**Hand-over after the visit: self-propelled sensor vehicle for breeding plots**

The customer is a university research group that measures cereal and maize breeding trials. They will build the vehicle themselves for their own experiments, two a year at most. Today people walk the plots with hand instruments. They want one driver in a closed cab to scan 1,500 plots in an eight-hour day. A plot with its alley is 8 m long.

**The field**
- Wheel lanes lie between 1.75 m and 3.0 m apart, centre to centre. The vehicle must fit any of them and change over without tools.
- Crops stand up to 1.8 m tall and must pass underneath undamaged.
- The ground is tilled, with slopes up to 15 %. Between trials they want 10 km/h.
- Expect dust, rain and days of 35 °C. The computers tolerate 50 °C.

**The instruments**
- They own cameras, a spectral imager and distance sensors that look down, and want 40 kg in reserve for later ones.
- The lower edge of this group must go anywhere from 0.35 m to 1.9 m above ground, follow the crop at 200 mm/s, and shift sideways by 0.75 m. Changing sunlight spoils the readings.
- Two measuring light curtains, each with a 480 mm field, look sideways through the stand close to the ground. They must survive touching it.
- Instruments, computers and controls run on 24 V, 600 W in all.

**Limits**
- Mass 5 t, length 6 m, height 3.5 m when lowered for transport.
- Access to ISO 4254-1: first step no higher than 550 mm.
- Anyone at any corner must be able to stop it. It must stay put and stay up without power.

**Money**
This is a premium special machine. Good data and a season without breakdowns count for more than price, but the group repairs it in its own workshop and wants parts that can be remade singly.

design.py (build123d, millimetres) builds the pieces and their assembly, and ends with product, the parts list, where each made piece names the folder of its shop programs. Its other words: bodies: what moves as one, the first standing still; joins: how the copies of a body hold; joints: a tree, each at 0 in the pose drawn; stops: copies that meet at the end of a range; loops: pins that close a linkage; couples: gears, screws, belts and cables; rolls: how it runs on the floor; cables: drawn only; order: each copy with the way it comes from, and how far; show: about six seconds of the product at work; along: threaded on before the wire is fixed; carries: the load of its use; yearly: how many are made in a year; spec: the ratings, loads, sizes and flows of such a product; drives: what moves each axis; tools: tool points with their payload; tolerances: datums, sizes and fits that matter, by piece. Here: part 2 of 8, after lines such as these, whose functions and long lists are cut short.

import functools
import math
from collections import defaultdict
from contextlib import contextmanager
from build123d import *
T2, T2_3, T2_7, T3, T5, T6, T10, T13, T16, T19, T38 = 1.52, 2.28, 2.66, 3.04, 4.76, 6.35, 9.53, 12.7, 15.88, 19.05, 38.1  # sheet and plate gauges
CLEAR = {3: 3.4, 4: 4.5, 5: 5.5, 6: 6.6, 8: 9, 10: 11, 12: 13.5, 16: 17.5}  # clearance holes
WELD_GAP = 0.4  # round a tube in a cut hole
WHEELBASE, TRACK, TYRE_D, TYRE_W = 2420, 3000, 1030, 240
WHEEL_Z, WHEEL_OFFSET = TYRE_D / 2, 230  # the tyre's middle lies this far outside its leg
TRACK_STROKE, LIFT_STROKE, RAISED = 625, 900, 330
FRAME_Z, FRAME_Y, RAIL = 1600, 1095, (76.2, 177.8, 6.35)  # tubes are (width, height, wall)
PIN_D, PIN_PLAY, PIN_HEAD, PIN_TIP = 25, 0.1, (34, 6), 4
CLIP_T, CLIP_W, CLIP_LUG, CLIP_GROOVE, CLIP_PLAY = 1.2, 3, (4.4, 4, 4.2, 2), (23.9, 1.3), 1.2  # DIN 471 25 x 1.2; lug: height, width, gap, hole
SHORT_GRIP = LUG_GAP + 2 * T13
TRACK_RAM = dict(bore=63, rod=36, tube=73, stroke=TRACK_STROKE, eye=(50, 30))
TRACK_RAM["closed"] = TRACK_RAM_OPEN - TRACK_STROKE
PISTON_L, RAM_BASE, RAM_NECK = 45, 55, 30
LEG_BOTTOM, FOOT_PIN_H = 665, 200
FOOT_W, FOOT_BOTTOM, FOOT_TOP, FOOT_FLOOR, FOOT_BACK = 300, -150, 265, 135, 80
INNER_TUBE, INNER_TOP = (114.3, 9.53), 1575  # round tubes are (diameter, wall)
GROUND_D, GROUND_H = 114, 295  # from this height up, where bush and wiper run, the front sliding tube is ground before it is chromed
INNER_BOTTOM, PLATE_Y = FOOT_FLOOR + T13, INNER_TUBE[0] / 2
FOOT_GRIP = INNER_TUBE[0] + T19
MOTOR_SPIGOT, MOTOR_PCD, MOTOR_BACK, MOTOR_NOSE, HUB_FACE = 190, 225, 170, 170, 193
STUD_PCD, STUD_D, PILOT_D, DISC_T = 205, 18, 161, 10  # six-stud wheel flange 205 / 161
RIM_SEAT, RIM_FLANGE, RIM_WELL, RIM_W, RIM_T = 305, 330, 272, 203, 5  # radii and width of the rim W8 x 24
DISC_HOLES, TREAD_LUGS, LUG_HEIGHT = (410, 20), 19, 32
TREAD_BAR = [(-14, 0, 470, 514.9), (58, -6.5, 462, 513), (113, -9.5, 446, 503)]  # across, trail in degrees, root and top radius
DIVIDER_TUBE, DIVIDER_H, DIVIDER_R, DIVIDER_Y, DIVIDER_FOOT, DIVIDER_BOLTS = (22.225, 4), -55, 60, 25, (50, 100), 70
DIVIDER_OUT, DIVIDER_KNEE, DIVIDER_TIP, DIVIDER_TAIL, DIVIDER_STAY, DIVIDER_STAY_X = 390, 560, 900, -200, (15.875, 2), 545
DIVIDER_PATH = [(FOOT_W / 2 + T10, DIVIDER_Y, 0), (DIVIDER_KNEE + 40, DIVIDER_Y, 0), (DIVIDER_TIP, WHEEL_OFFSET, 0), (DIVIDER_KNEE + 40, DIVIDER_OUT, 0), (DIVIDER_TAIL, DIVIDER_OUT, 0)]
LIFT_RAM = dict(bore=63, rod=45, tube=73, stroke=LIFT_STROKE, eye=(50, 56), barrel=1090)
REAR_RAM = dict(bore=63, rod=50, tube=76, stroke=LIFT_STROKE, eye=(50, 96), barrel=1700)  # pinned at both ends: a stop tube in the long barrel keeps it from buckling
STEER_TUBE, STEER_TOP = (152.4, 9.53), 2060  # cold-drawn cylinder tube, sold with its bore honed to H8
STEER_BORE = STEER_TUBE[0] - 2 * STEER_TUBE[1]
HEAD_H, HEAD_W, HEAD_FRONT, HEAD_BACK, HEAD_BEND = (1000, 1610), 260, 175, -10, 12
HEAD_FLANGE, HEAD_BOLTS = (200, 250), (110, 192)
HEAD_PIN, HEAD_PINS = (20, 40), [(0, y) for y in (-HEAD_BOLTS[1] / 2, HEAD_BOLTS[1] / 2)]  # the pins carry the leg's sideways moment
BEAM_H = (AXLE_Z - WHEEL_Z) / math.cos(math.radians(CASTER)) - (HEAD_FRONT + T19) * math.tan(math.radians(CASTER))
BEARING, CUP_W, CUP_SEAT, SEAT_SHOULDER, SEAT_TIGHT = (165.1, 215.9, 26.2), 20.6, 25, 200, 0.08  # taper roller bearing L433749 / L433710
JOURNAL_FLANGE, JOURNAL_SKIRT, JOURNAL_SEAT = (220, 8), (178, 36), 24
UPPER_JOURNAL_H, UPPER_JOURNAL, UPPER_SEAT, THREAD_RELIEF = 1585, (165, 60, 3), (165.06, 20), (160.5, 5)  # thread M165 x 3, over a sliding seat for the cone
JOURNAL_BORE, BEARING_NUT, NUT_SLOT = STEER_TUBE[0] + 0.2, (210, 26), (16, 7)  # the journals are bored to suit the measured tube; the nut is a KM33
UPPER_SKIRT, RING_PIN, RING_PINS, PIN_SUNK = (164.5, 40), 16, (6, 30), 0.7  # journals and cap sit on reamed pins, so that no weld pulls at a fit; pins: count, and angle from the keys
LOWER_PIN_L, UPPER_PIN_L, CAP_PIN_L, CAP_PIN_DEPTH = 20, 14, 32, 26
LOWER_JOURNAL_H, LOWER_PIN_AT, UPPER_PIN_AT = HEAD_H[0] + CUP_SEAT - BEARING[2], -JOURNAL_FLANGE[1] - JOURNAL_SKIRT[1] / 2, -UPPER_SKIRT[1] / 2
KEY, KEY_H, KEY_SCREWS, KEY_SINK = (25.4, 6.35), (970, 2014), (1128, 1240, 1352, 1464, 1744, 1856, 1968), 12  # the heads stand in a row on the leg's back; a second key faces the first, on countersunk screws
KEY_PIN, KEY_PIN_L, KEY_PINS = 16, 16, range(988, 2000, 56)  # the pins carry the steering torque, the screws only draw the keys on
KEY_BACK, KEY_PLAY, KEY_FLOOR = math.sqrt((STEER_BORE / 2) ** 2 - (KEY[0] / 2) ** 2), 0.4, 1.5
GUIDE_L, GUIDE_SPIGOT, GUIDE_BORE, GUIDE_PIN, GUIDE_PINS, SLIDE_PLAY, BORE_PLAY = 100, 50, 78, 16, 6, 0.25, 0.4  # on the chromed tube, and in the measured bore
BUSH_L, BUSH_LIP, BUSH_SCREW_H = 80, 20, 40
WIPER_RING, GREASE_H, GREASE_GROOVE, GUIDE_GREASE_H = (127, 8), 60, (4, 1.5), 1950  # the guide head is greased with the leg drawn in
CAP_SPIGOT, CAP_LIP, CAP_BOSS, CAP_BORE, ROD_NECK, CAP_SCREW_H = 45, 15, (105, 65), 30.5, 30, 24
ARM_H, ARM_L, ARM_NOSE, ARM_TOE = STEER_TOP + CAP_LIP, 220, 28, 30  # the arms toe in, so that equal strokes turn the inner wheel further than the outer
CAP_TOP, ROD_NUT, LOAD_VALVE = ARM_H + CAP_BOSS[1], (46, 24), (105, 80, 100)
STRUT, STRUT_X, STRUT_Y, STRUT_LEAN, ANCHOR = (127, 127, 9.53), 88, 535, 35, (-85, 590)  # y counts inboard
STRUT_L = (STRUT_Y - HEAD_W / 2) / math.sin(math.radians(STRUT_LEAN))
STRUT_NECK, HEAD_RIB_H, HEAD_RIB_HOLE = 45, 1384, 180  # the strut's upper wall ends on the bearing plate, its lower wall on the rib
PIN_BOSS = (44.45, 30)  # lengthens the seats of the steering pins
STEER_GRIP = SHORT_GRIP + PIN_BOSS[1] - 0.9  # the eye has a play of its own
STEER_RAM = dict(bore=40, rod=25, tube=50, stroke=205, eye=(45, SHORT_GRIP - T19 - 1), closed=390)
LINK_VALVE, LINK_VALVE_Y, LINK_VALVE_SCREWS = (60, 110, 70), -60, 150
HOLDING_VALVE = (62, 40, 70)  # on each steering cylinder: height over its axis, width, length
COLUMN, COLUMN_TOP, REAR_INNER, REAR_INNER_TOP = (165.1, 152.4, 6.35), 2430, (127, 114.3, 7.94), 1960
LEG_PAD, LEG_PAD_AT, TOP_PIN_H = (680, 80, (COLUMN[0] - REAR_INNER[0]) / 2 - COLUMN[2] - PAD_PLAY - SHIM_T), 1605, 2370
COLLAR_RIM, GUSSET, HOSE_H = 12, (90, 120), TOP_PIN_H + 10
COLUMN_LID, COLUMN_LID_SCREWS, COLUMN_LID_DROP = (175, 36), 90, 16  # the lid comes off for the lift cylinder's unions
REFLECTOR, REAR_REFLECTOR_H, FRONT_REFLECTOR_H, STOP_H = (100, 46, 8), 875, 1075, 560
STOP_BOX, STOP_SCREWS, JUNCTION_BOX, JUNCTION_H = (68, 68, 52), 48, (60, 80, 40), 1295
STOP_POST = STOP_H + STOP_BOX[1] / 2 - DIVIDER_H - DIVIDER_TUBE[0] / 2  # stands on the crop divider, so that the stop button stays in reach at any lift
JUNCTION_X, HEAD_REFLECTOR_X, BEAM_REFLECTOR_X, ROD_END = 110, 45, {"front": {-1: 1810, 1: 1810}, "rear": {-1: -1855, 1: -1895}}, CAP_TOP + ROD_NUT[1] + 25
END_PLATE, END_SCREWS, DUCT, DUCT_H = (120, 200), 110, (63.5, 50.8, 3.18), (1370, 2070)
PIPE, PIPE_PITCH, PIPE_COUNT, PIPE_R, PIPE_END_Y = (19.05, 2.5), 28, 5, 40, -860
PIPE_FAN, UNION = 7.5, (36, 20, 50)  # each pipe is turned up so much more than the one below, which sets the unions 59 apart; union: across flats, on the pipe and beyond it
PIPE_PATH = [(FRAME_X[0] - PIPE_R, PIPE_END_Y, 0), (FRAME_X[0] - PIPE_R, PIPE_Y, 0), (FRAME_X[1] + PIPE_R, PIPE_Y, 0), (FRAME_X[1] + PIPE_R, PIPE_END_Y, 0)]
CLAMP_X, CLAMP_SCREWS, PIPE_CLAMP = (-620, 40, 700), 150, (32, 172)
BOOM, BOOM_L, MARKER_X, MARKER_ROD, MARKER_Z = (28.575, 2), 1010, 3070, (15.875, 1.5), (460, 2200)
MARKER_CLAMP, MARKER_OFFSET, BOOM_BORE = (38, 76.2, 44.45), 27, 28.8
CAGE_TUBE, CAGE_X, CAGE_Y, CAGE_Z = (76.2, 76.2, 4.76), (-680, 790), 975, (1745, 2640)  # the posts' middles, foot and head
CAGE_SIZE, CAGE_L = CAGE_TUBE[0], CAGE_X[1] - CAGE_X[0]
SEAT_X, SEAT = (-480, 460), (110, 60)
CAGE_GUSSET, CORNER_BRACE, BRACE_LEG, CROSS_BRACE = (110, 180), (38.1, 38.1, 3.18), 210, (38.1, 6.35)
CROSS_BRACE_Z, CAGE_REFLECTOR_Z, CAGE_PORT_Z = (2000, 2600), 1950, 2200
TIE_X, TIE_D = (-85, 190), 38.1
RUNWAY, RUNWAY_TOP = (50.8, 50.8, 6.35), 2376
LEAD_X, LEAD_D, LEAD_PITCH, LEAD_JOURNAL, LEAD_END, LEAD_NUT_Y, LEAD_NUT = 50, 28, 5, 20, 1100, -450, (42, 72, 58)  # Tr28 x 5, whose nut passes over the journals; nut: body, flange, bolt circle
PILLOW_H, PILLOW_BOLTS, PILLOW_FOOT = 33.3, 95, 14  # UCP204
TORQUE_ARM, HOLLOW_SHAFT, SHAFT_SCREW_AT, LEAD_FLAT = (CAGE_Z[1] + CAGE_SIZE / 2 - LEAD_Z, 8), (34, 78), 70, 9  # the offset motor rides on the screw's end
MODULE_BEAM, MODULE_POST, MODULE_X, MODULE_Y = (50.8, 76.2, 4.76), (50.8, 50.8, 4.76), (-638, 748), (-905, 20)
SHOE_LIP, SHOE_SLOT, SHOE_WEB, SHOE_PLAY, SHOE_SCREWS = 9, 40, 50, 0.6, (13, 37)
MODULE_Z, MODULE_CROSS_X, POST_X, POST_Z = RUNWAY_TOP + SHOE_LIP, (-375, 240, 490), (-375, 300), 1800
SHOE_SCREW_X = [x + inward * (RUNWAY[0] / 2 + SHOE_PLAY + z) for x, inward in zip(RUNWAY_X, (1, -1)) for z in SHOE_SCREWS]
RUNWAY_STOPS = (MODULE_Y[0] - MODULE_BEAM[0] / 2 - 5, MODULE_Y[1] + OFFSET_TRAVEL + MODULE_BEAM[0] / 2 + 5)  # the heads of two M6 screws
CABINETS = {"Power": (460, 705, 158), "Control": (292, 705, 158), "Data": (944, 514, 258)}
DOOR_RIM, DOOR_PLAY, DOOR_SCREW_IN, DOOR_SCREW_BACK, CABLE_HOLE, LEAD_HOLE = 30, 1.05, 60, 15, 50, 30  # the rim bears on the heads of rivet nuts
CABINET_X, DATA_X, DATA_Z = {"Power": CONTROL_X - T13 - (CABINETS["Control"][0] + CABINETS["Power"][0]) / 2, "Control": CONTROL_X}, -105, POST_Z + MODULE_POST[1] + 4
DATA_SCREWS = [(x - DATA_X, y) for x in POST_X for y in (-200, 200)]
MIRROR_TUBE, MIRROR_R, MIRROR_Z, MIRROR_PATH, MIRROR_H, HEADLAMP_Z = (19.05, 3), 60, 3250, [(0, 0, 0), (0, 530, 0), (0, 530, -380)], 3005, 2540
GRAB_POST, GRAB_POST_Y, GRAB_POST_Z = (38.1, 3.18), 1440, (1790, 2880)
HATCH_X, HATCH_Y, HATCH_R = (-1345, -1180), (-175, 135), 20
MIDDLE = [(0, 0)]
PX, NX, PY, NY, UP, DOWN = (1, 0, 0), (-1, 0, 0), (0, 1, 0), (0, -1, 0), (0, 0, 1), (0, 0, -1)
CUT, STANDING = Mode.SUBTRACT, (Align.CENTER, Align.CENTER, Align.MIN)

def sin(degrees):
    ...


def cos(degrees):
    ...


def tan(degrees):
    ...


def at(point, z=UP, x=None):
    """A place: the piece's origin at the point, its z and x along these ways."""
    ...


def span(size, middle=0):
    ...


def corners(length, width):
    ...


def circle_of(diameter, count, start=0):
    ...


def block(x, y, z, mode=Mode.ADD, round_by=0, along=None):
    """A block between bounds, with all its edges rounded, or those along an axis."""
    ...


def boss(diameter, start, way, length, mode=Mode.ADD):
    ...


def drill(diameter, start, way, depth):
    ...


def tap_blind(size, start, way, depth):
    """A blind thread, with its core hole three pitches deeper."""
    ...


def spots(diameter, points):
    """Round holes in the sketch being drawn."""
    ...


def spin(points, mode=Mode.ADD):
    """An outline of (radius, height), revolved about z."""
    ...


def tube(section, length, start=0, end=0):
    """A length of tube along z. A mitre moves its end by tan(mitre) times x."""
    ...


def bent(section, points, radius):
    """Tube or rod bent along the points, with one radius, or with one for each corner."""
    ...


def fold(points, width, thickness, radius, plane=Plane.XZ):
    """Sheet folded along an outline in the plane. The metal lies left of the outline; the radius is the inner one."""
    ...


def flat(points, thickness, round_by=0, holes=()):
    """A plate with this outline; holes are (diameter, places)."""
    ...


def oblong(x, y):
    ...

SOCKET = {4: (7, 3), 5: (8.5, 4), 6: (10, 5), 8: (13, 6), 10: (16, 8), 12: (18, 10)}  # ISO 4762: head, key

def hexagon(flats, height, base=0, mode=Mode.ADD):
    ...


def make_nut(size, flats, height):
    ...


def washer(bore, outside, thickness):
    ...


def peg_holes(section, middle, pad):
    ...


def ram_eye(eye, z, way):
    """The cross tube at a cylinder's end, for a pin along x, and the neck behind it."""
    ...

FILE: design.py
def ram_barrel(ram, ports=True):
    """The barrel stands on its pin; the piston's room is as long as piston and stroke, and ends the travel."""
    front = ram.get("barrel") or ram["closed"] - RAM_NECK - 12
    room = (RAM_BASE, RAM_BASE + PISTON_L + ram["stroke"])
    with BuildPart() as barrel:
        spin([(0, RAM_NECK), (ram["tube"] / 2 - 2, RAM_NECK), (ram["tube"] / 2, RAM_NECK + 2), (ram["tube"] / 2, front - 2), (ram["tube"] / 2 - 2, front), (0, front)])
        for z in (room[0] + 8, room[1] - 8) if ports else ():
            boss(24, (0, 0, z), PX, ram["tube"] / 2 + 10)
            drill(12, (0, 0, z), PX, ram["tube"] / 2 + 10)
        drill(ram["bore"], (0, 0, room[0]), UP, room[1] - room[0])
        drill(ram["rod"] + 0.1, (0, 0, room[1]), UP, front - room[1])
        ram_eye(ram["eye"], 0, 1)
    return barrel.part


def piston_and_rod(ram, top):
    """In the barrel's coordinates, closed."""
    boss(ram["bore"] - 0.1, (0, 0, RAM_BASE), UP, PISTON_L)
    boss(ram["rod"], (0, 0, RAM_BASE), UP, top - RAM_BASE)


def ram_rod(ram):
    with BuildPart() as rod:
        piston_and_rod(ram, ram["closed"] - RAM_NECK + 1)
        ram_eye(ram["eye"], ram["closed"], -1)
    return rod.part


def make_track_barrel():
    return ram_barrel(TRACK_RAM)


def make_track_rod():
    return ram_rod(TRACK_RAM)


def make_steering_barrel():
    """A counterbalance valve shuts in the piston side until the rod side has pressure, so that the wheel can't run ahead of the other."""
    (height, width, length), port = HOLDING_VALVE, RAM_BASE + 8
    start, pilot = port - 25, STEER_RAM["tube"] / 2 + 5
    with BuildPart() as barrel:
        add(ram_barrel(STEER_RAM))
        block((STEER_RAM["bore"] / 2 + 1, height), span(width), (start, start + length), round_by=3, along=Axis.X)
        boss(22, (height - 14, 0, start + length), UP, 35)  # the cartridge
        boss(6, (pilot, 0, start + length), UP, RAM_BASE + PISTON_L + STEER_RAM["stroke"] - 18 - start - length)  # its pilot line
        drill(12, (0, 0, port), PX, height)
    return barrel.part


def make_steering_rod():
    return ram_rod(STEER_RAM)


def make_front_lift_barrel():
    return ram_barrel(LIFT_RAM, ports=False)


def make_rear_lift_barrel():
    return ram_barrel(REAR_RAM, ports=False)


def make_front_lift_rod():
    """Fed through its hollow rod, whose threaded neck passes through the leg's cap."""
    shoulder = STEER_TOP - CAP_SPIGOT - FOOT_PIN_H - RAISED
    with BuildPart() as rod:
        piston_and_rod(LIFT_RAM, shoulder)
        boss(ROD_NECK, (0, 0, shoulder), UP, ROD_END - FOOT_PIN_H - RAISED - shoulder)
        drill(14, (0, 0, RAM_BASE), UP, ROD_END)
    return rod.part


def make_rear_lift_rod():
    """Fed through its hollow rod, with the load-holding valve under its eye; the unions and the plug stand behind the eye, in reach from above."""
    closed = TOP_PIN_H - FOOT_PIN_H - RAISED
    with BuildPart() as rod:
        piston_and_rod(REAR_RAM, closed - RAM_NECK)
        block(span(80), (-45, 62), (closed - 72, closed - RAM_NECK), round_by=6, along=Axis.Z)
        block(span(64), (32, 58), (closed - RAM_NECK, closed + 28), round_by=4, along=Axis.Z)
        ram_eye((REAR_RAM["eye"][0], COLUMN[1] - 2 * COLUMN[2] - 3), closed, -1)
        drill(14, (0, 0, RAM_BASE), UP, closed - 50 - RAM_BASE)
    return rod.part


def headed_pin(grip):
    """The head's underside lies on z = 0."""
    r, groove = (PIN_D - PIN_PLAY) / 2, -grip - CLIP_PLAY
    tip = groove - CLIP_GROOVE[1] - PIN_TIP
    with BuildPart() as pin:
        spin([(0, tip), (r - 1, tip), (r, tip + 1), (r, groove - CLIP_GROOVE[1]), (CLIP_GROOVE[0] / 2, groove - CLIP_GROOVE[1]), (CLIP_GROOVE[0] / 2, groove), (r, groove), (r, 0),
              (PIN_HEAD[0] / 2, 0), (PIN_HEAD[0] / 2, PIN_HEAD[1] - 1), (PIN_HEAD[0] / 2 - 1, PIN_HEAD[1]), (0, PIN_HEAD[1])])
    return pin.part


def make_short_pin():
    return headed_pin(SHORT_GRIP)


def make_steering_pin():
    return headed_pin(STEER_GRIP)


def make_foot_pin():
    return headed_pin(FOOT_GRIP)


def make_column_pin():
    return headed_pin(COLUMN[1])


def make_circlip():
    """It thins toward its lugs, which lie at -y."""
    inner, (height, width, gap, hole) = CLIP_GROOVE[0] / 2, CLIP_LUG
    lugs, hanging = span(gap + width), (Align.CENTER, Align.MAX)
    with BuildPart() as clip:
        with BuildSketch() as outline:
            with Locations((0, 0.2 * CLIP_W)):
                Circle(inner + 0.8 * CLIP_W)
            with Locations(*[(x, -0.6 * inner) for x in lugs]):
                Rectangle(width, inner + height, align=hanging)
            Circle(inner + height, mode=Mode.INTERSECT)
            Circle(inner, mode=CUT)
            Rectangle(gap, inner + 2 * height, align=hanging, mode=CUT)
            fillet(outline.vertices(), 0.15 * CLIP_W)
            spots(hole, [(x, -math.sqrt((inner + height - hole) ** 2 - x ** 2)) for x in lugs])
        extrude(amount=CLIP_T)
    return clip.part


# ================================================================ feet and wheels
def make_motor_plate():
    with BuildPart() as plate:
        with BuildSketch() as outline:
            Polygon(*oblong(span(FOOT_W), (FOOT_BOTTOM, FOOT_TOP)), align=None)
            fillet(outline.vertices().group_by(Axis.Y)[0], 35)
            spots(MOTOR_SPIGOT, [(0, 0)])
            spots(CLEAR[12], circle_of(MOTOR_PCD, 6))
            spots(PIN_D, [(0, FOOT_PIN_H)])
        extrude(amount=T19)
    return plate.part


def make_foot_cheek():
    outline = [(PLATE_Y, -115), (PLATE_Y, FOOT_TOP), (-FOOT_BACK, FOOT_TOP), (-FOOT_BACK, FOOT_FLOOR - 15), (-10, -20), (-10, -115)]
    return flat(outline, T10, holes=[(10, [(DIVIDER_Y, h) for h in span(DIVIDER_BOLTS, DIVIDER_H)])])


def make_foot_floor():
    return flat(oblong(span(FOOT_W - 2 * T10), (10 - FOOT_BACK, PLATE_Y)), T13, holes=[(20, [(0, 0)])])  # with a drain


def make_front_foot_top():
    return flat(oblong(span(FOOT_W), (-FOOT_BACK, PLATE_Y + T19)), T13, 5, [(INNER_TUBE[0] + WELD_GAP, [(0, 0)])])


def make_rear_foot_top():
    with BuildPart() as top:
        with BuildSketch() as outline:
            Polygon(*oblong(span(FOOT_W), (-FOOT_BACK, PLATE_Y + T19)), align=None)
            fillet(outline.vertices(), 5)
            RectangleRounded(REAR_INNER[0] + WELD_GAP, REAR_INNER[1] + WELD_GAP, 1.5 * REAR_INNER[2], mode=CUT)
        extrude(amount=T13)
    return top.part


def make_front_sliding_tube():
    length = INNER_TOP - INNER_BOTTOM
    with BuildPart() as leg:
        add(tube(INNER_TUBE, length))
        spin(oblong((GROUND_D / 2, INNER_TUBE[0]), (GROUND_H - INNER_BOTTOM, length)), CUT)
        drill(PIN_D, (0, -PLATE_Y, FOOT_PIN_H - INNER_BOTTOM), PY, INNER_TUBE[0])
        for x, y in circle_of(INNER_TUBE[0], GUIDE_PINS, 90):
            drill(GUIDE_PIN, (x, y, length - GUIDE_SPIGOT / 2), (-x, -y, 0), 15)
    return leg.part


def make_rear_sliding_tube():
    with BuildPart() as leg:
        add(tube(REAR_INNER, REAR_INNER_TOP - INNER_BOTTOM))
        drill(PIN_D, (0, -PLATE_Y, FOOT_PIN_H - INNER_BOTTOM), PY, REAR_INNER[1])
        peg_holes(REAR_INNER, LEG_PAD_AT - INNER_BOTTOM, LEG_PAD)
    return leg.part


def make_wheel_motor_case():
    """Its flange stands on z = 0; cam ring, distributor and brake lie behind it."""
    with BuildPart() as case:
        spin([(0, -MOTOR_BACK), (72, -MOTOR_BACK), (82, 10 - MOTOR_BACK), (82, -105), (90, -100), (90, -T19), (MOTOR_SPIGOT / 2 - 0.05, -T19), (MOTOR_SPIGOT / 2 - 0.05, 0),
              (MOTOR_PCD / 2 + 15, 0), (MOTOR_PCD / 2 + 15, 22), (92, 22), (80, 50), (80, MOTOR_NOSE), (35.1, MOTOR_NOSE), (35.1, -30), (65.1, -30), (65.1, -90), (0, -90)])
        block((60, 90), span(56), (12 - MOTOR_BACK, -112), round_by=4, along=Axis.X)  # port block
        for x, y in circle_of(120, 8, 22.5):
            boss(15, (x, y, -MOTOR_BACK), DOWN, 4)  # the rear cover's screws
        for x, y in circle_of(MOTOR_PCD, 6):
            drill(12, (x, y, 0), UP, 22)
    return case.part


def make_wheel_motor_hub():
    with BuildPart() as hub:
        spin([(0, -89.8), (65, -89.8), (65, -30.2), (35, -30.2), (35, MOTOR_NOSE + 0.2), (70, MOTOR_NOSE + 0.2), (70, HUB_FACE - 18), (125, HUB_FACE - 18), (125, HUB_FACE),
              (PILOT_D / 2 - 0.1, HUB_FACE), (PILOT_D / 2 - 0.1, HUB_FACE + 26), (PILOT_D / 2 - 8, HUB_FACE + 34), (0, HUB_FACE + 34)])
        for x, y in circle_of(STUD_PCD, 6):
            boss(STUD_D, (x, y, HUB_FACE), UP, DISC_T + 24)
    return hub.part


def make_rim():
    """The tyre's middle lies on z = 0, the outer side up."""
    half, disc = RIM_W / 2, PLATE_Y + T19 + HUB_FACE - WHEEL_OFFSET
    outside = [(RIM_FLANGE, half + 14), (RIM_FLANGE, half), (RIM_SEAT, half), (RIM_SEAT, half - 30), (RIM_WELL, half - 46)]
    inside = [(RIM_WELL - RIM_T, half - 43), (RIM_SEAT - RIM_T, half - 27), (RIM_SEAT - RIM_T, half + 1), (RIM_SEAT, half + RIM_T + 1), (RIM_FLANGE - RIM_T - 3, half + RIM_T + 1), (RIM_FLANGE - RIM_T, half + 14)]
    with BuildPart() as rim:
        spin([*outside, *[(r, -z) for r, z in outside[::-1]], *[(r, -z) for r, z in inside[::-1]], *inside])
        spin([(PILOT_D / 2, disc), (RIM_WELL - 28, disc), (RIM_WELL - 16, disc - 12), (RIM_WELL - 16, disc - 35), (RIM_WELL - 2, disc - 35), (RIM_WELL - 2, disc - 10), (RIM_WELL - 22, disc + DISC_T), (PILOT_D / 2, disc + DISC_T)])
        for diameter, where in ((STUD_D + 1, circle_of(STUD_PCD, 6)), (DISC_HOLES[1], circle_of(DISC_HOLES[0], 6))):
            for x, y in where:
                drill(diameter, (x, y, disc), UP, DISC_T)
        boss(9, (0, RIM_WELL + 14, half - 41), (0, -sin(25), cos(25)), 45)  # valve
    return rim.part


def make_tyre():
    half, side, crown = RIM_W / 2, TYRE_W / 2, WHEEL_Z - LUG_HEIGHT
    with BuildPart() as tyre:
        with BuildSketch(Plane.XZ):
            with BuildLine():
                Polyline((RIM_FLANGE + 1, -half), (RIM_SEAT, -half), (RIM_SEAT, half), (RIM_FLANGE + 1, half))
                ThreePointArc((RIM_FLANGE + 1, half), (400, side), (crown - 16, half))
                ThreePointArc((crown - 16, half), (crown, 0), (crown - 16, -half))
                ThreePointArc((crown - 16, -half), (400, -side), (RIM_FLANGE + 1, -half))
            make_face()
        revolve(axis=Axis.Z)
        bars = []
        for hand in (1, -1):  # the chevron tread: each bar runs from the middle out to a shoulder, trailing as it goes
            rows = [[Vector(r, y, hand * z).rotate(Axis.Z, trail) for r, y in ((root, -24), (top, -14), (top, 14), (root, 24))] for z, trail, root, top in TREAD_BAR]
            bar = Solid.make_loft([Wire.make_polygon(row) for row in rows], ruled=True)
            bars += [bar.rotate(Axis.Z, (k + 0.25 * (1 - hand)) * 360 / TREAD_LUGS - 90) for k in range(TREAD_LUGS)]
        add(bars, clean=False)
        spin([(RIM_SEAT - 1, half - 16), (RIM_FLANGE, half - 14), (395, side - 16), (crown - 48, half - 14), (crown - 40, 0), (crown - 48, 14 - half), (395, 16 - side), (RIM_FLANGE, 14 - half), (RIM_SEAT - 1, 16 - half)], CUT)
    return tyre.part


def make_wheel_nut():
    return make_nut(STUD_D, 24, 18)


def make_crop_divider():
    return bent(DIVIDER_TUBE, DIVIDER_PATH, DIVIDER_R)


def make_divider_stay():
    return tube(DIVIDER_STAY, DIVIDER_OUT - DIVIDER_Y - DIVIDER_TUBE[0])


def make_divider_foot():
    return flat(oblong(span(DIVIDER_FOOT[0]), span(DIVIDER_FOOT[1])), T10, 8, [(CLEAR[10], [(0, h) for h in span(DIVIDER_BOLTS)])])


def make_stop_upright():
    return tube(DIVIDER_TUBE, STOP_POST)


def make_stop_plate():
    """Tapped for the stop button."""
    return flat(oblong(span(STOP_BOX[0]), span(STOP_BOX[1])), T6, 6, [(5, [(0, y) for y in span(STOP_SCREWS)])])


# ================================================================ front legs
def make_head_channel():
    """Its web lies on z = 0, y runs up the leg from the channel's middle."""
    depth, middle = HEAD_FRONT - HEAD_BACK, sum(HEAD_H) / 2
    with BuildPart() as channel:
        fold([(-HEAD_W / 2, depth), (-HEAD_W / 2, 0), (HEAD_W / 2, 0), (HEAD_W / 2, depth)], HEAD_H[1] - HEAD_H[0] - 2 * T38, T10, HEAD_BEND)
        for x, y in corners(*HEAD_BOLTS):
            drill(CLEAR[16], (x, BEAM_H - middle + y, 0), UP, T10)
        for x, y in HEAD_PINS:
            drill(HEAD_PIN[0], (x, BEAM_H - middle + y, 0), UP, T10)
        for side in (-1, 1):  # tapped for the junction box and the reflector, on either side
            drill(5, (side * HEAD_W / 2, JUNCTION_H - middle, HEAD_FRONT - JUNCTION_X), (-side, 0, 0), T10)
            drill(5, (side * HEAD_W / 2, FRONT_REFLECTOR_H - middle, HEAD_FRONT - HEAD_REFLECTOR_X), (-side, 0, 0), T10)
    return channel.part


def make_bearing_plate():
    """The seat opens upward."""
    with BuildPart() as plate:
        with BuildSketch() as outline:
            Polygon(*oblong((0, HEAD_FRONT), span(HEAD_W)), align=None)
            fillet(outline.vertices().group_by(Axis.X)[-1], HEAD_BEND + T10)
            Circle(HEAD_W / 2)
            spots(SEAT_SHOULDER, [(0, 0)])
        extrude(amount=T38)
        seat = (BEARING[1] - SEAT_TIGHT) / 2
        spin([(0, T38 - CUP_SEAT), (seat, T38 - CUP_SEAT), (seat, T38 - 1), (seat + 1, T38), (0, T38)], CUT)
    return plate.part


def make_head_nut_plate():
    return flat(oblong(span(HEAD_BOLTS[0] + 50), span(HEAD_BOLTS[1] + 50)), T16, 10, [(16, corners(*HEAD_BOLTS)), (HEAD_PIN[0], HEAD_PINS)])


def make_head_rib():
    """Closes the channel behind the strut's lower wall."""
    with BuildPart() as rib:
        with BuildSketch() as outline:
            Polygon(*oblong((0, HEAD_FRONT - T10), span(HEAD_W - 2 * T10 - WELD_GAP)), align=None)
            fillet(outline.vertices().group_by(Axis.X)[-1], HEAD_BEND + 2)
            spots(HEAD_RIB_HOLE, MIDDLE)
        extrude(amount=T19)
    return rib.part


def make_head_flange():
    return flat(oblong(span(HEAD_FLANGE[0]), span(HEAD_FLANGE[1])), T19, 15, [(CLEAR[16], corners(*HEAD_BOLTS)), (HEAD_PIN[0], HEAD_PINS)])


def make_steering_strut():
    return tube(STRUT, STRUT_L, STRUT_LEAN - 90, STRUT_LEAN)


def make_strut_plate():
    """The cylinder's pin stands on the origin; y counts inboard. The barrel swings past the straight behind the nose."""
    nose, x, y = ARM_NOSE - 2, span(STRUT[0] + 16, STRUT_X - ANCHOR[0]), STRUT_Y - ANCHOR[1] - STRUT[0] / 2 / cos(STRUT_LEAN) - 8
    with BuildPart() as plate:
        with BuildSketch() as outline:
            Polygon((0, -nose), (1.5 * nose, -nose), (x[0], y), (x[1], y), (x[1], STRUT_NECK), (STRUT_NECK / tan(30) - 2 * nose, STRUT_NECK), (-nose * sin(30), nose * cos(30)), align=None)
            fillet([corner for corner in outline.vertices() if corner.X > 1], 15)
            Circle(nose)
            spots(PIN_D, [(0, 0)])
        extrude(amount=T19)
    return plate.part


def make_bearing_cone():
    """Inner ring, rollers and seal; its back lies on z = 0."""
    with BuildPart() as cone:
        spin([(BEARING[0] / 2, 0), (96, 0), (96, 4), (103, BEARING[2] - CUP_W), (97.5, JOURNAL_SEAT), (BEARING[0] / 2, JOURNAL_SEAT)])
    return cone.part


def make_bearing_cup():
    with BuildPart() as cup:
        spin([(103.05, BEARING[2] - CUP_W), (BEARING[1] / 2, BEARING[2] - CUP_W), (BEARING[1] / 2, BEARING[2]), (97.55, BEARING[2]), (97.55, JOURNAL_SEAT)])
    return cup.part


def pin_holes(diameter, z, depth):
    """The holes of a ring of pins, from a cylinder's surface."""
    for x, y in circle_of(diameter, *RING_PINS):
        drill(RING_PIN, (x, y, z), (-x, -y, 0), depth)


def make_steering_journal():
    """The bearing's shoulder lies on z = 0, its seat above. Bonded on the tube, and pinned through its skirt."""
    bore, seat, end = JOURNAL_BORE / 2, (BEARING[0] + SEAT_TIGHT) / 2, -JOURNAL_FLANGE[1] - JOURNAL_SKIRT[1]
    with BuildPart() as journal:
        spin([(bore, end), (JOURNAL_SKIRT[0] / 2, end), (JOURNAL_SKIRT[0] / 2, -JOURNAL_FLANGE[1]), (JOURNAL_FLANGE[0] / 2, -JOURNAL_FLANGE[1]), (JOURNAL_FLANGE[0] / 2, 0),
              (seat, 0), (seat, JOURNAL_SEAT - 1), (seat - 1, JOURNAL_SEAT), (bore, JOURNAL_SEAT)])
        pin_holes(JOURNAL_SKIRT[0], LOWER_PIN_AT, LOWER_PIN_L)
    return journal.part


def make_threaded_journal():
    """The upper cone slides on its seat; the nut on its thread sets both bearings, and carries the hanging leg. Bonded on the tube, and pinned through the skirt under z = 0."""
    (size, length, pitch), (seat, seat_l), (root, width), (skirt, skirt_l), bore = UPPER_JOURNAL, UPPER_SEAT, THREAD_RELIEF, UPPER_SKIRT, JOURNAL_BORE / 2
    with BuildPart() as journal:
        spin([(bore, -skirt_l), (skirt / 2, -skirt_l), (skirt / 2, -1), (seat / 2, 0), (seat / 2, seat_l), (root / 2, seat_l), (root / 2, seat_l + width), (size / 2, seat_l + width),
              (size / 2, length - 2), (size / 2 - 2, length), (bore, length)])
        pin_holes(skirt, UPPER_PIN_AT, UPPER_PIN_L)
    return journal.part


def make_bearing_nut():
    (outside, height), (width, depth) = BEARING_NUT, NUT_SLOT
    with BuildPart() as nut:
        spin([(UPPER_JOURNAL[0] / 2, 0), (outside / 2 - depth, 0), (outside / 2, 4), (outside / 2, height), (UPPER_JOURNAL[0] / 2, height)])
        with PolarLocations(outside / 2, 4, 45):
            Box(2 * depth - 1, width, height, align=STANDING, mode=CUT)
    return nut.part


def make_steering_tube():
    r = STEER_TUBE[0] / 2
    with BuildPart() as leg:
        add(tube(STEER_TUBE, STEER_TOP - LEG_BOTTOM))
        for h in KEY_SCREWS:
            drill(CLEAR[5], (-r, 0, h - LEG_BOTTOM), PX, 15)
            with Locations(at((r, 0, h - LEG_BOTTOM), PX)):
                CounterSinkHole(CLEAR[5] / 2, KEY_SINK / 2, 15, 90)
        for side in (-1, 1):
            for h in KEY_PINS:
                drill(KEY_PIN, (side * r, 0, h - LEG_BOTTOM), (-side, 0, 0), 15)
        for h in (LOWER_JOURNAL_H + LOWER_PIN_AT, UPPER_JOURNAL_H + UPPER_PIN_AT, STEER_TOP - CAP_SCREW_H):
            pin_holes(2 * r, h - LEG_BOTTOM, 15)
        for size, h in ((6, BUSH_SCREW_H), (12, STEER_TOP - CAP_SCREW_H - LEG_BOTTOM)):
            for x, y in circle_of(2 * r, 3):
                drill(CLEAR[size], (x, y, h), (-x, -y, 0), 15)
        drill(6, (-r, 0, GREASE_H), PX, 15)
        drill(6, (0, r, GUIDE_GREASE_H - LEG_BOTTOM), NY, 15)
    return leg.part


def make_key_strip():
    with BuildPart() as key:
        Box(KEY[1], KEY[0], KEY_H[1] - KEY_H[0], align=STANDING)
        for size, heights in ((5, KEY_SCREWS), (KEY_PIN, KEY_PINS)):
            for h in heights:
                drill(size, (-KEY[1] / 2, 0, h - KEY_H[0]), PX, KEY[1])
    return key.part


def make_guide_head():
    """Stands on the sliding tube's end; its two keyways steer the wheel."""
    r, spigot = (STEER_BORE - BORE_PLAY) / 2, INNER_TUBE[0] / 2 - INNER_TUBE[1] - 0.1
    with BuildPart() as head:
        spin([(GUIDE_BORE / 2, -GUIDE_SPIGOT), (spigot - 1, -GUIDE_SPIGOT), (spigot, 1 - GUIDE_SPIGOT), (spigot, 0), (r, 0), (r, GUIDE_L - 2), (r - 2, GUIDE_L), (GUIDE_BORE / 2, GUIDE_L)])
        for side in (-1, 1):
            block((side * (r + 1), side * (KEY_BACK - KEY[1] - KEY_FLOOR)), span(KEY[0] + KEY_PLAY), (0, GUIDE_L), CUT)
        for x, y in circle_of(2 * spigot, GUIDE_PINS, 90):
            drill(GUIDE_PIN, (x, y, -GUIDE_SPIGOT / 2), (-x, -y, 0), 15)
    return head.part


def grooved_pin(diameter, length):
    """Its three raised grooves grip the hole, which a fitter reams through both pieces at once."""
    with BuildPart() as pin:
        Cylinder(diameter / 2 + 0.02, length, align=STANDING)
        chamfer(pin.edges().filter_by(GeomType.CIRCLE), 1)
    return pin.part


def make_guide_pin():
    return grooved_pin(GUIDE_PIN, GUIDE_PIN)


def make_key_pin():
    return grooved_pin(KEY_PIN, KEY_PIN_L)


def make_lower_journal_pin():
    return grooved_pin(RING_PIN, LOWER_PIN_L)


def make_upper_journal_pin():
    return grooved_pin(RING_PIN, UPPER_PIN_L)

def make_cap_pin():
    """ISO 8735: it is drawn out by the thread in its outer end."""
    with BuildPart() as pin:
        Cylinder(RING_PIN / 2 + 0.01, CAP_PIN_L, align=STANDING)
        chamfer(pin.edges().filter_by(GeomType.CIRCLE), 1)
        tap_blind(8, (0, 0, CAP_PIN_L), DOWN, 16)
    return pin.part


def make_head_pin():
    return grooved_pin(*HEAD_PIN)


def make_leg_bush():
    """Its spigot, like those of cap and guide head, is turned to suit the tube's measured bore. A wiper sits in its lip, and a groove spreads the grease."""
    bore, r, seat = (GROUND_D + SLIDE_PLAY) / 2, STEER_BORE / 2 - 0.1, WIPER_RING[1] - BUSH_LIP
    with BuildPart() as bush:
        spin([(bore, seat), (WIPER_RING[0] / 2, seat), (WIPER_RING[0] / 2, 0.5 - BUSH_LIP), (WIPER_RING[0] / 2 + 0.5, -BUSH_LIP), (STEER_TUBE[0] / 2, -BUSH_LIP), (STEER_TUBE[0] / 2, 0),
              (r, 0), (r, BUSH_L - 1), (r - 1, BUSH_L), (bore + 1, BUSH_L), (bore, BUSH_L - 1)])
        drill(2 * (bore + GREASE_GROOVE[1]), (0, 0, GREASE_H - GREASE_GROOVE[0] / 2), UP, GREASE_GROOVE[0])
        drill(3, (-r, 0, GREASE_H), PX, 15)
        for x, y in circle_of(2 * r, 3):
            drill(6, (x, y, BUSH_SCREW_H), (-x, -y, 0), 15)
    return bush.part


def make_wiper_ring():
    """Its back lies on z = 0; the lip points up."""
    (outside, height), tube_r = WIPER_RING, GROUND_D / 2
    with BuildPart() as ring:
        spin([(tube_r + 2, 0), (outside / 2 + 0.1, 0), (outside / 2 + 0.1, height), (tube_r + 2.5, height), (tube_r + 0.6, height + 3), (tube_r - 0.2, height + 3), (tube_r + 2, height - 2)])
    return ring.part


def make_leg_cap():
    """Its lip lies on the steering tube's end, at z = 0. Six pins carry torque and lift; three bolts hold it in the tube while the pins' holes are drilled and reamed through both.
    Cap and tube are then match-marked, and stay a pair."""
    r, lip, top = STEER_BORE / 2 - 0.1, STEER_TUBE[0] / 2, CAP_LIP + CAP_BOSS[1]
    with BuildPart() as cap:
        spin([(CAP_BORE / 2, -CAP_SPIGOT), (r - 1, -CAP_SPIGOT), (r, 1 - CAP_SPIGOT), (r, 0), (lip, 0), (lip, CAP_LIP), (CAP_BOSS[0] / 2, CAP_LIP),
              (CAP_BOSS[0] / 2, top - 15), (CAP_BOSS[0] / 2 - 15, top), (CAP_BORE / 2, top)])
        for x, y in circle_of(2 * r, 3):
            tap_blind(12, (x, y, -CAP_SCREW_H), (-x, -y, 0), 24)
        pin_holes(2 * r, -CAP_SCREW_H, CAP_PIN_DEPTH)
    return cap.part


def make_steering_arm():
    hub = STEER_TUBE[0] / 2 - 6
    taper = math.degrees(math.asin((hub - ARM_NOSE) / ARM_L))
    with BuildPart() as arm:
        with BuildSketch():
            Circle(hub)
            with Locations((-ARM_L, 0)):
                Circle(ARM_NOSE)
            Polygon(*[(x - r * sin(taper), side * r * cos(taper)) for x, r, side in ((0, hub, 1), (-ARM_L, ARM_NOSE, 1), (-ARM_L, ARM_NOSE, -1), (0, hub, -1))], align=None)
            spots(CAP_BOSS[0] + WELD_GAP, [(0, 0)])
            spots(PIN_D, [(-ARM_L, 0)])
        extrude(amount=T19)
    return arm.part


def make_pin_boss():
    with BuildPart() as seat:
        Cylinder(PIN_BOSS[0] / 2, PIN_BOSS[1], align=STANDING)
        drill(PIN_D, (0, 0, 0), UP, PIN_BOSS[1])
    return seat.part


def make_rod_nut():
    return make_nut(ROD_NECK, *ROD_NUT)


def make_load_valve():
    with BuildPart() as valve:
        boss(44, (0, 0, 0), UP, 18)
        block(span(LOAD_VALVE[0]), span(LOAD_VALVE[1]), (18, LOAD_VALVE[2]), round_by=6, along=Axis.Z)
        hexagon(30, 24, LOAD_VALVE[2])  # the cartridge
        for y in span(40):
            boss(22, (LOAD_VALVE[0] / 2, y, 75), PX, 18)  # hose nipples
        drill(ROD_NECK, (0, 0, 0), UP, ROD_END - CAP_TOP - ROD_NUT[1] + 2)
    return valve.part


def make_link_valve():
    """In the line between the steering cylinders: it relieves shocks and makes up leakage. The cylinders come into phase again by themselves at each full lock."""
    with BuildPart() as valve:
        block(span(LINK_VALVE[0]), span(LINK_VALVE[1]), (0, LINK_VALVE[2]), round_by=4, along=Axis.Z)
        block(span(36), span(LINK_VALVE_SCREWS + 30), (0, 8), round_by=6, along=Axis.Z)
        hexagon(24, 22, LINK_VALVE[2])  # the cartridge
        for y in span(LINK_VALVE_SCREWS):
            drill(CLEAR[8], (0, y, 0), UP, 8)
    return valve.part


# ================================================================ rear legs
def make_rear_column():
    with BuildPart() as column:
        add(tube(COLUMN, COLUMN_TOP - LEG_BOTTOM))
        drill(PIN_D, (0, -COLUMN[1] / 2, TOP_PIN_H - LEG_BOTTOM), PY, COLUMN[1])
        drill(CABLE_HOLE, (-COLUMN[0] / 2, 0, HOSE_H - LEG_BOTTOM), PX, COLUMN[2])
        for side in (-1, 1):  # tapped for the lid and the reflector, on either side
            for x in span(COLUMN_LID_SCREWS):
                drill(5, (x, side * COLUMN[1] / 2, COLUMN_TOP - COLUMN_LID_DROP - LEG_BOTTOM), (0, -side, 0), COLUMN[2])
            drill(5, (0, side * COLUMN[1] / 2, REAR_REFLECTOR_H - LEG_BOTTOM), (0, -side, 0), COLUMN[2])
    return column.part


def make_column_collar():
    with BuildPart() as collar:
        with BuildSketch():
            RectangleRounded(COLUMN[0] + 2 * COLLAR_RIM, COLUMN[1] + 2 * COLLAR_RIM, 1.5 * COLUMN[2] + COLLAR_RIM)
            RectangleRounded(COLUMN[0] + WELD_GAP, COLUMN[1] + WELD_GAP, 1.5 * COLUMN[2], mode=CUT)
        extrude(amount=T10)
    return collar.part


def make_column_lid():
    """Its top lies on z = 0. It stands a bend's radius over the column, which breathes there."""
    half = COLUMN[1] / 2 + T3
    with BuildPart() as lid:
        fold([(-half, COLUMN_LID[1]), (-half, 0), (half, 0), (half, COLUMN_LID[1])], COLUMN_LID[0], T3, T3, Plane.YZ)
        for x in span(COLUMN_LID_SCREWS):
            drill(CLEAR[5], (x, -half, 2 * T3 + COLUMN_LID_DROP), PY, 2 * half)
    return lid.part


def make_column_gusset():
    return flat([(0, 0), (GUSSET[0], 0), (GUSSET[0], 12), (12, GUSSET[1]), (0, GUSSET[1])], T10)


def make_hose_duct():
    return tube(DUCT, DUCT_H[1] - DUCT_H[0])


def make_reflector():
    with BuildPart() as reflector:
        block(span(REFLECTOR[0]), span(REFLECTOR[1]), (0, REFLECTOR[2]), round_by=6, along=Axis.Z)
        boss(5, (0, 0, 0), DOWN, 6)
    return reflector.part


def make_round_reflector():
    with BuildPart() as reflector:
        spin([(0, 0), (30, 0), (30, 5), (27, 8), (0, 9)])
    return reflector.part


def make_stop_station():
    with BuildPart() as station:
        block(span(STOP_BOX[0]), span(STOP_BOX[1]), (0, STOP_BOX[2]), round_by=6, along=Axis.Z)
        spin([(0, STOP_BOX[2]), (14, STOP_BOX[2]), (14, STOP_BOX[2] + 14), (20, STOP_BOX[2] + 14), (20, STOP_BOX[2] + 24), (15, STOP_BOX[2] + 30), (0, STOP_BOX[2] + 30)])
        for y in span(STOP_SCREWS):
            drill(CLEAR[5], (0, y, 0), UP, 6)
            drill(9.5, (0, y, 6), UP, STOP_BOX[2] + 30)
    return station.part


def make_junction_box():
    with BuildPart() as box:
        block(span(JUNCTION_BOX[0]), span(JUNCTION_BOX[1]), (0, JUNCTION_BOX[2]), round_by=6, along=Axis.Z)
        fillet(box.faces().sort_by(Axis.Z)[-1].edges(), 3)
        boss(5, (0, 0, 0), DOWN, 6)
    return box.part


# ================================================================ oil pipes, marker and lamps
def make_oil_pipe():
    return bent(PIPE, PIPE_PATH, PIPE_R)


def make_pipe_union():
    """The pipe ends at z = 0 in its cutting ring; the hose's nut is on the other end."""
    flats, socket, length = UNION
    with BuildPart() as union:
        boss(27, (0, 0, -socket), UP, socket + length)
        for size, start, end in ((flats, -socket, 4), (32, 9, 21), (flats, 26, length)):
            hexagon(size, end - start, start)
        drill(PIPE[0], (0, 0, 0), DOWN, socket)
        drill(14, (0, 0, 0), UP, length)
    return union.part


def make_pipe_clamp():
    """A comb that draws the pipes against the rail, which lies at x = 0."""
    with BuildPart() as clamp:
        with BuildSketch():
            with Locations((0.5, 0)):
                Rectangle(PIPE_CLAMP[0] - 0.5, PIPE_CLAMP[1], align=(Align.MIN, Align.CENTER))
            with GridLocations(0, PIPE_PITCH, 1, PIPE_COUNT):
                SlotCenterToCenter(PIPE[0], PIPE[0], mode=CUT)
        extrude(amount=T19)
        for y in span(CLAMP_SCREWS):
            drill(CLEAR[6], (0, y, T19 / 2), PX, PIPE_CLAMP[0])
    return clamp.part


def make_marker_foot():
    return flat(oblong(span(70), span(END_SCREWS + 40)), T10, 10, [(CLEAR[10], [(0, z) for z in span(END_SCREWS)])])


def make_marker_boom():
    return tube(BOOM, BOOM_L)


def make_marker_clamp():
    """The boom runs along z, the upright rod along x beside it; a set screw holds each."""
    y = span(MARKER_CLAMP[1], MARKER_OFFSET / 2 - 2.5)
    with BuildPart() as clamp:
        block(span(MARKER_CLAMP[2]), y, span(MARKER_CLAMP[0]))
        drill(BOOM_BORE, (0, 0, -MARKER_CLAMP[0] / 2), UP, MARKER_CLAMP[0])
        drill(16.5, (-MARKER_CLAMP[2] / 2, MARKER_OFFSET, 0), PX, MARKER_CLAMP[2])
        drill(8, (0, y[0], 0), PY, -y[0])
        drill(8, (0, y[1], 0), NY, y[1] - MARKER_OFFSET)
    return clamp.part


def make_marker_rod():
    return tube(MARKER_ROD, MARKER_Z[1] - MARKER_Z[0])


def make_tail_lamp():
    with BuildPart() as lamp:
        block(span(130), span(80), (0, 55), round_by=12)
        boss(10, (0, 0, 0), DOWN, 12)
    return lamp.part


def make_reversing_horn():
    with BuildPart() as horn:
        spin([(0, -12), (5, -12), (5, 0), (30, 0), (48, 20), (48, 55), (40, 55), (12, 35), (0, 35)])
    return horn.part


def cable_bush(hole):
    """Rubber; its flange lies on z = 0. The membrane that seals round the cables is left out."""
    r = hole / 2 + 0.1
    with BuildPart() as bush:
        spin([(r - 2, -10), (r - 0.6, -10), (r, -9), (r, 0), (r + 4, 0), (r + 4, 2), (r + 3, 3), (r - 1, 3), (r - 2, 2)])
    return bush.part


def make_large_cable_bush():
    return cable_bush(CABLE_HOLE)


def make_small_cable_bush():
    return cable_bush(LEAD_HOLE)


def edge_ring(length, width, radius):
    """A rubber edging round an oblong opening; its flange lies on z = 0."""
    with BuildPart() as ring:
        for grow, z, mode in ((3, (0, 2), Mode.ADD), (0, (-8, 0), Mode.ADD), (-2, (-8, 2), CUT)):
            block(span(length + 2 * grow), span(width + 2 * grow), z, mode, max(radius + grow, 1), Axis.Z)
    return ring.part


def make_duct_edging():
    return edge_ring(DUCT[0] - 2 * DUCT[2], DUCT[1] - 2 * DUCT[2], DUCT[2] / 2)


def make_hatch_edging():
    return edge_ring(HATCH_X[1] - HATCH_X[0], HATCH_Y[1] - HATCH_Y[0], HATCH_R)


def tube_plug(section):
    """Rubber; its head lies on the tube's end, at z = 0."""
    r, bore = section[0] / 2, section[0] / 2 - section[1] + 0.1
    with BuildPart() as plug:
        spin([(0, -12), (bore - 1, -12), (bore, -10), (bore, 0), (r, 0), (r, 2), (r - 2, 4), (0, 4)])
    return plug.part


def make_divider_plug():
    return tube_plug(DIVIDER_TUBE)


def make_arm_plug():
    return tube_plug(MIRROR_TUBE)


def make_boom_plug():
    return tube_plug(BOOM)


def make_rod_plug():
    return tube_plug(MARKER_ROD)


def make_post_plug():
    return tube_plug(GRAB_POST)


def make_sensor_port():
    with BuildPart() as port:
        block(span(70), span(60), (0, 42), round_by=6, along=Axis.Z)
        for x in span(36):
            boss(15, (x, 0, 42), UP, 14)  # M12 sockets for data and 24 V
        boss(5, (0, 0, 0), DOWN, 6)
    return port.part


# ================================================================ cage
def make_seat_pad():
    return flat(oblong(span(SEAT[0]), span(SEAT[1])), T19, 6, [(16, [(0, 0)])])


def make_seat_lug():
    return flat(oblong(span(SEAT[0] - 20), (CAGE_Y + CAGE_SIZE / 2 - FRAME_Y + RAIL[0] / 2, SEAT[1] / 2)), T13, holes=[(CLEAR[16], [(0, 0)])])


def make_cage_post():
    """Tapped for a reflector and a sensor port."""
    with BuildPart() as post:
        add(tube(CAGE_TUBE, CAGE_Z[1] - CAGE_Z[0]))
        drill(5, (0, -CAGE_SIZE / 2, CAGE_REFLECTOR_Z - CAGE_Z[0]), PY, CAGE_TUBE[2])
        drill(5, (0, -CAGE_SIZE / 2, CAGE_PORT_Z - CAGE_Z[0]), PY, CAGE_TUBE[2])
    return post.part


def make_cage_side_sill():
    return tube(CAGE_TUBE, CAGE_L - CAGE_SIZE)


def make_cage_cross_sill():
    return tube(CAGE_TUBE, 2 * CAGE_Y - CAGE_SIZE)


def make_cage_side_rail():
    """Along z from the rear post's middle, +x inward."""
    with BuildPart() as rail:
        add(tube(CAGE_TUBE, CAGE_L, 45, -45))
        for x in TIE_X:
            drill(CLEAR[12], (CAGE_SIZE / 2, 0, x - CAGE_X[0]), NX, CAGE_TUBE[2])
            drill(SOCKET[12][0] + 2, (-CAGE_SIZE / 2, 0, x - CAGE_X[0]), PX, CAGE_TUBE[2])  # the screw's head bears on the inner wall
    return rail.part


def make_pillow_pad():
    return flat(oblong(span(PILLOW_BOLTS + 40), span(50)), T13, 5, [(10, [(x, 0) for x in span(PILLOW_BOLTS)])])


def make_cage_cross_rail():
    return tube(CAGE_TUBE, 2 * CAGE_Y, 45, -45)


def make_corner_brace():
    return tube(CORNER_BRACE, BRACE_LEG * math.sqrt(2), 45, -45)


def make_cage_gusset():
    return flat([(0, 0), (CAGE_GUSSET[0], 0), (CAGE_GUSSET[0], 12), (12, CAGE_GUSSET[1]), (0, CAGE_GUSSET[1])], T6)


def make_cross_brace():
    """Two diagonals, cut as one."""
    rise = CROSS_BRACE_Z[1] - CROSS_BRACE_Z[0]
    width = CROSS_BRACE[0] * math.hypot(CAGE_L, rise) / CAGE_L
    with BuildPart() as brace:
        with BuildSketch():
            for up in (1, -1):
                Polygon(*[(x, up * x * rise / CAGE_L + y) for x, y in oblong(span(CAGE_L), span(width))], align=None)
        extrude(amount=CROSS_BRACE[1])
    return brace.part


def make_runway():
    """Tapped on its inner face for the screws that end the module's travel."""
    with BuildPart() as runway:
        add(tube(RUNWAY, 2 * CAGE_Y + CAGE_SIZE))
        for y in RUNWAY_STOPS:
            for end in (y, -y):
                drill(6, (RUNWAY[0] / 2, 0, CAGE_Y + CAGE_SIZE / 2 + end), NX, RUNWAY[2])
    return runway.part


def make_tie_bar():
    length = 2 * CAGE_Y - CAGE_SIZE
    with BuildPart() as bar:
        Cylinder(TIE_D / 2, length, align=STANDING)
        tap_blind(12, (0, 0, 0), UP, 28)
        tap_blind(12, (0, 0, length), DOWN, 28)
    return bar.part


def make_lead_screw():
    thread = CAGE_Y - 19
    with BuildPart() as screw:
        boss(LEAD_D, (0, 0, -thread), UP, 2 * thread)
        boss(LEAD_JOURNAL, (0, 0, -CAGE_Y - 22), UP, CAGE_Y + 22 + LEAD_END)
        block(span(LEAD_JOURNAL), (-LEAD_JOURNAL / 2, -LEAD_FLAT), (LEAD_END - 20, LEAD_END), CUT)  # for the motor's set screw
    return screw.part


def make_lead_nut():
    with BuildPart() as nut:
        spin([(LEAD_D / 2, -32), (LEAD_NUT[0] / 2 - 0.05, -32), (LEAD_NUT[0] / 2 - 0.05, 0), (LEAD_NUT[1] / 2, 0), (LEAD_NUT[1] / 2, 12), (LEAD_D / 2, 12)])
        for x, y in circle_of(LEAD_NUT[2], 4, 45):
            drill(CLEAR[6], (x, y, 0), UP, 12)
    return nut.part


def make_pillow_housing():
    """The shaft runs along z; the foot lies toward +y."""
    with BuildPart() as housing:
        block(span(127), (PILLOW_H - PILLOW_FOOT, PILLOW_H), span(38), round_by=12, along=Axis.Y)
        boss(63, (0, 0, -12), UP, 24)
        drill(33, (0, 0, -19), UP, 38)
        for x in span(PILLOW_BOLTS):
            drill(CLEAR[10], (x, PILLOW_H, 0), NY, PILLOW_FOOT)
    return housing.part


def make_pillow_ring():
    with BuildPart() as ring:
        spin([(LEAD_JOURNAL / 2 + 0.01, -19), (16.4, -19), (16.4, 21), (LEAD_JOURNAL / 2 + 0.01, 21)])
        drill(6, (0, 0, 16), NY, 17)
    return ring.part


def spoked_wheel(radius, grip, hub):
    with BuildPart() as wheel:
        with BuildSketch(Plane.XZ) as rim:
            with Locations((radius, 0)):
                RectangleRounded(grip, grip, 0.4 * grip)
        revolve(rim.sketch, Axis.Z)
        boss(hub, (0, 0, -grip / 2), UP, grip)
        with PolarLocations(radius / 2, 3, 60):
            Box(radius, 0.7 * grip, 0.45 * grip)
    return wheel.part


def make_offset_motor_case():
    """The hollow shaft runs along z; the torque arm points to +y, and the motor along x."""
    with BuildPart() as case:
        block(span(90), (-72, 45), (0, 62), round_by=12, along=Axis.Z)
        block(span(36), (0, TORQUE_ARM[0] + 18), (0, TORQUE_ARM[1]), round_by=8, along=Axis.Z)
        boss(62, (40, -38, 31), PX, 140)
        boss(50, (180, -38, 31), PX, 35)  # driver and encoder
        drill(HOLLOW_SHAFT[0] + 0.2, (0, 0, 0), UP, 62)
        drill(CLEAR[8], (0, TORQUE_ARM[0], 0), UP, TORQUE_ARM[1])
    return case.part


def make_offset_motor_shaft():
    with BuildPart() as shaft:
        add(washer(LEAD_JOURNAL + 0.02, *HOLLOW_SHAFT))
        drill(6, (0, 0, SHAFT_SCREW_AT), NY, HOLLOW_SHAFT[0] / 2)
    return shaft.part


# ================================================================ module
def make_module_beam():
    with BuildPart() as beam:
        add(tube(MODULE_BEAM, MODULE_X[1] - MODULE_X[0]))
        for x in SHOE_SCREW_X:
            drill(CLEAR[8], (0, -MODULE_BEAM[1] / 2, x - MODULE_X[0]), PY, MODULE_BEAM[2])
            drill(SOCKET[8][0] + 2, (0, MODULE_BEAM[1] / 2, x - MODULE_X[0]), NY, MODULE_BEAM[2])  # the screw's head bears on the lower wall
    return beam.part


def make_module_cross_beam():
    return tube(MODULE_BEAM, MODULE_Y[1] - MODULE_Y[0] - MODULE_BEAM[0])


def make_module_post():
    """Drilled for the data cabinet's screws, whose heads bear inside it."""
    with BuildPart() as post:
        add(tube(MODULE_POST, MODULE_Z - POST_Z))
        for _, y in DATA_SCREWS[:2]:
            z = DATA_Z + CABINETS["Data"][1] / 2 + y - POST_Z
            drill(CLEAR[6], (0, -MODULE_POST[1] / 2, z), PY, MODULE_POST[2])
            drill(SOCKET[6][0] + 2, (0, MODULE_POST[1] / 2, z), NY, MODULE_POST[2])
    return post.part


def make_bar_beam():
    return tube(MODULE_POST, MODULE_Y[1] - MODULE_Y[0] - MODULE_POST[0])


def make_module_shoe():
    """It opens upward, to the runway, whose middle lies at x = 0."""
    with BuildPart() as shoe:
        block((-RUNWAY[1] / 2 - SHOE_LIP - SHOE_PLAY, RUNWAY[1] / 2 + SHOE_LIP), span(MODULE_BEAM[0]), (-SHOE_WEB, SHOE_SLOT))
        block((-RUNWAY[1] / 2 - SHOE_PLAY, RUNWAY[1] / 2), span(MODULE_BEAM[0]), (0, SHOE_SLOT), CUT)
        for z in SHOE_SCREWS:
            tap_blind(8, (RUNWAY[1] / 2 + SHOE_LIP, 0, -z), NX, 28)
    return shoe.part
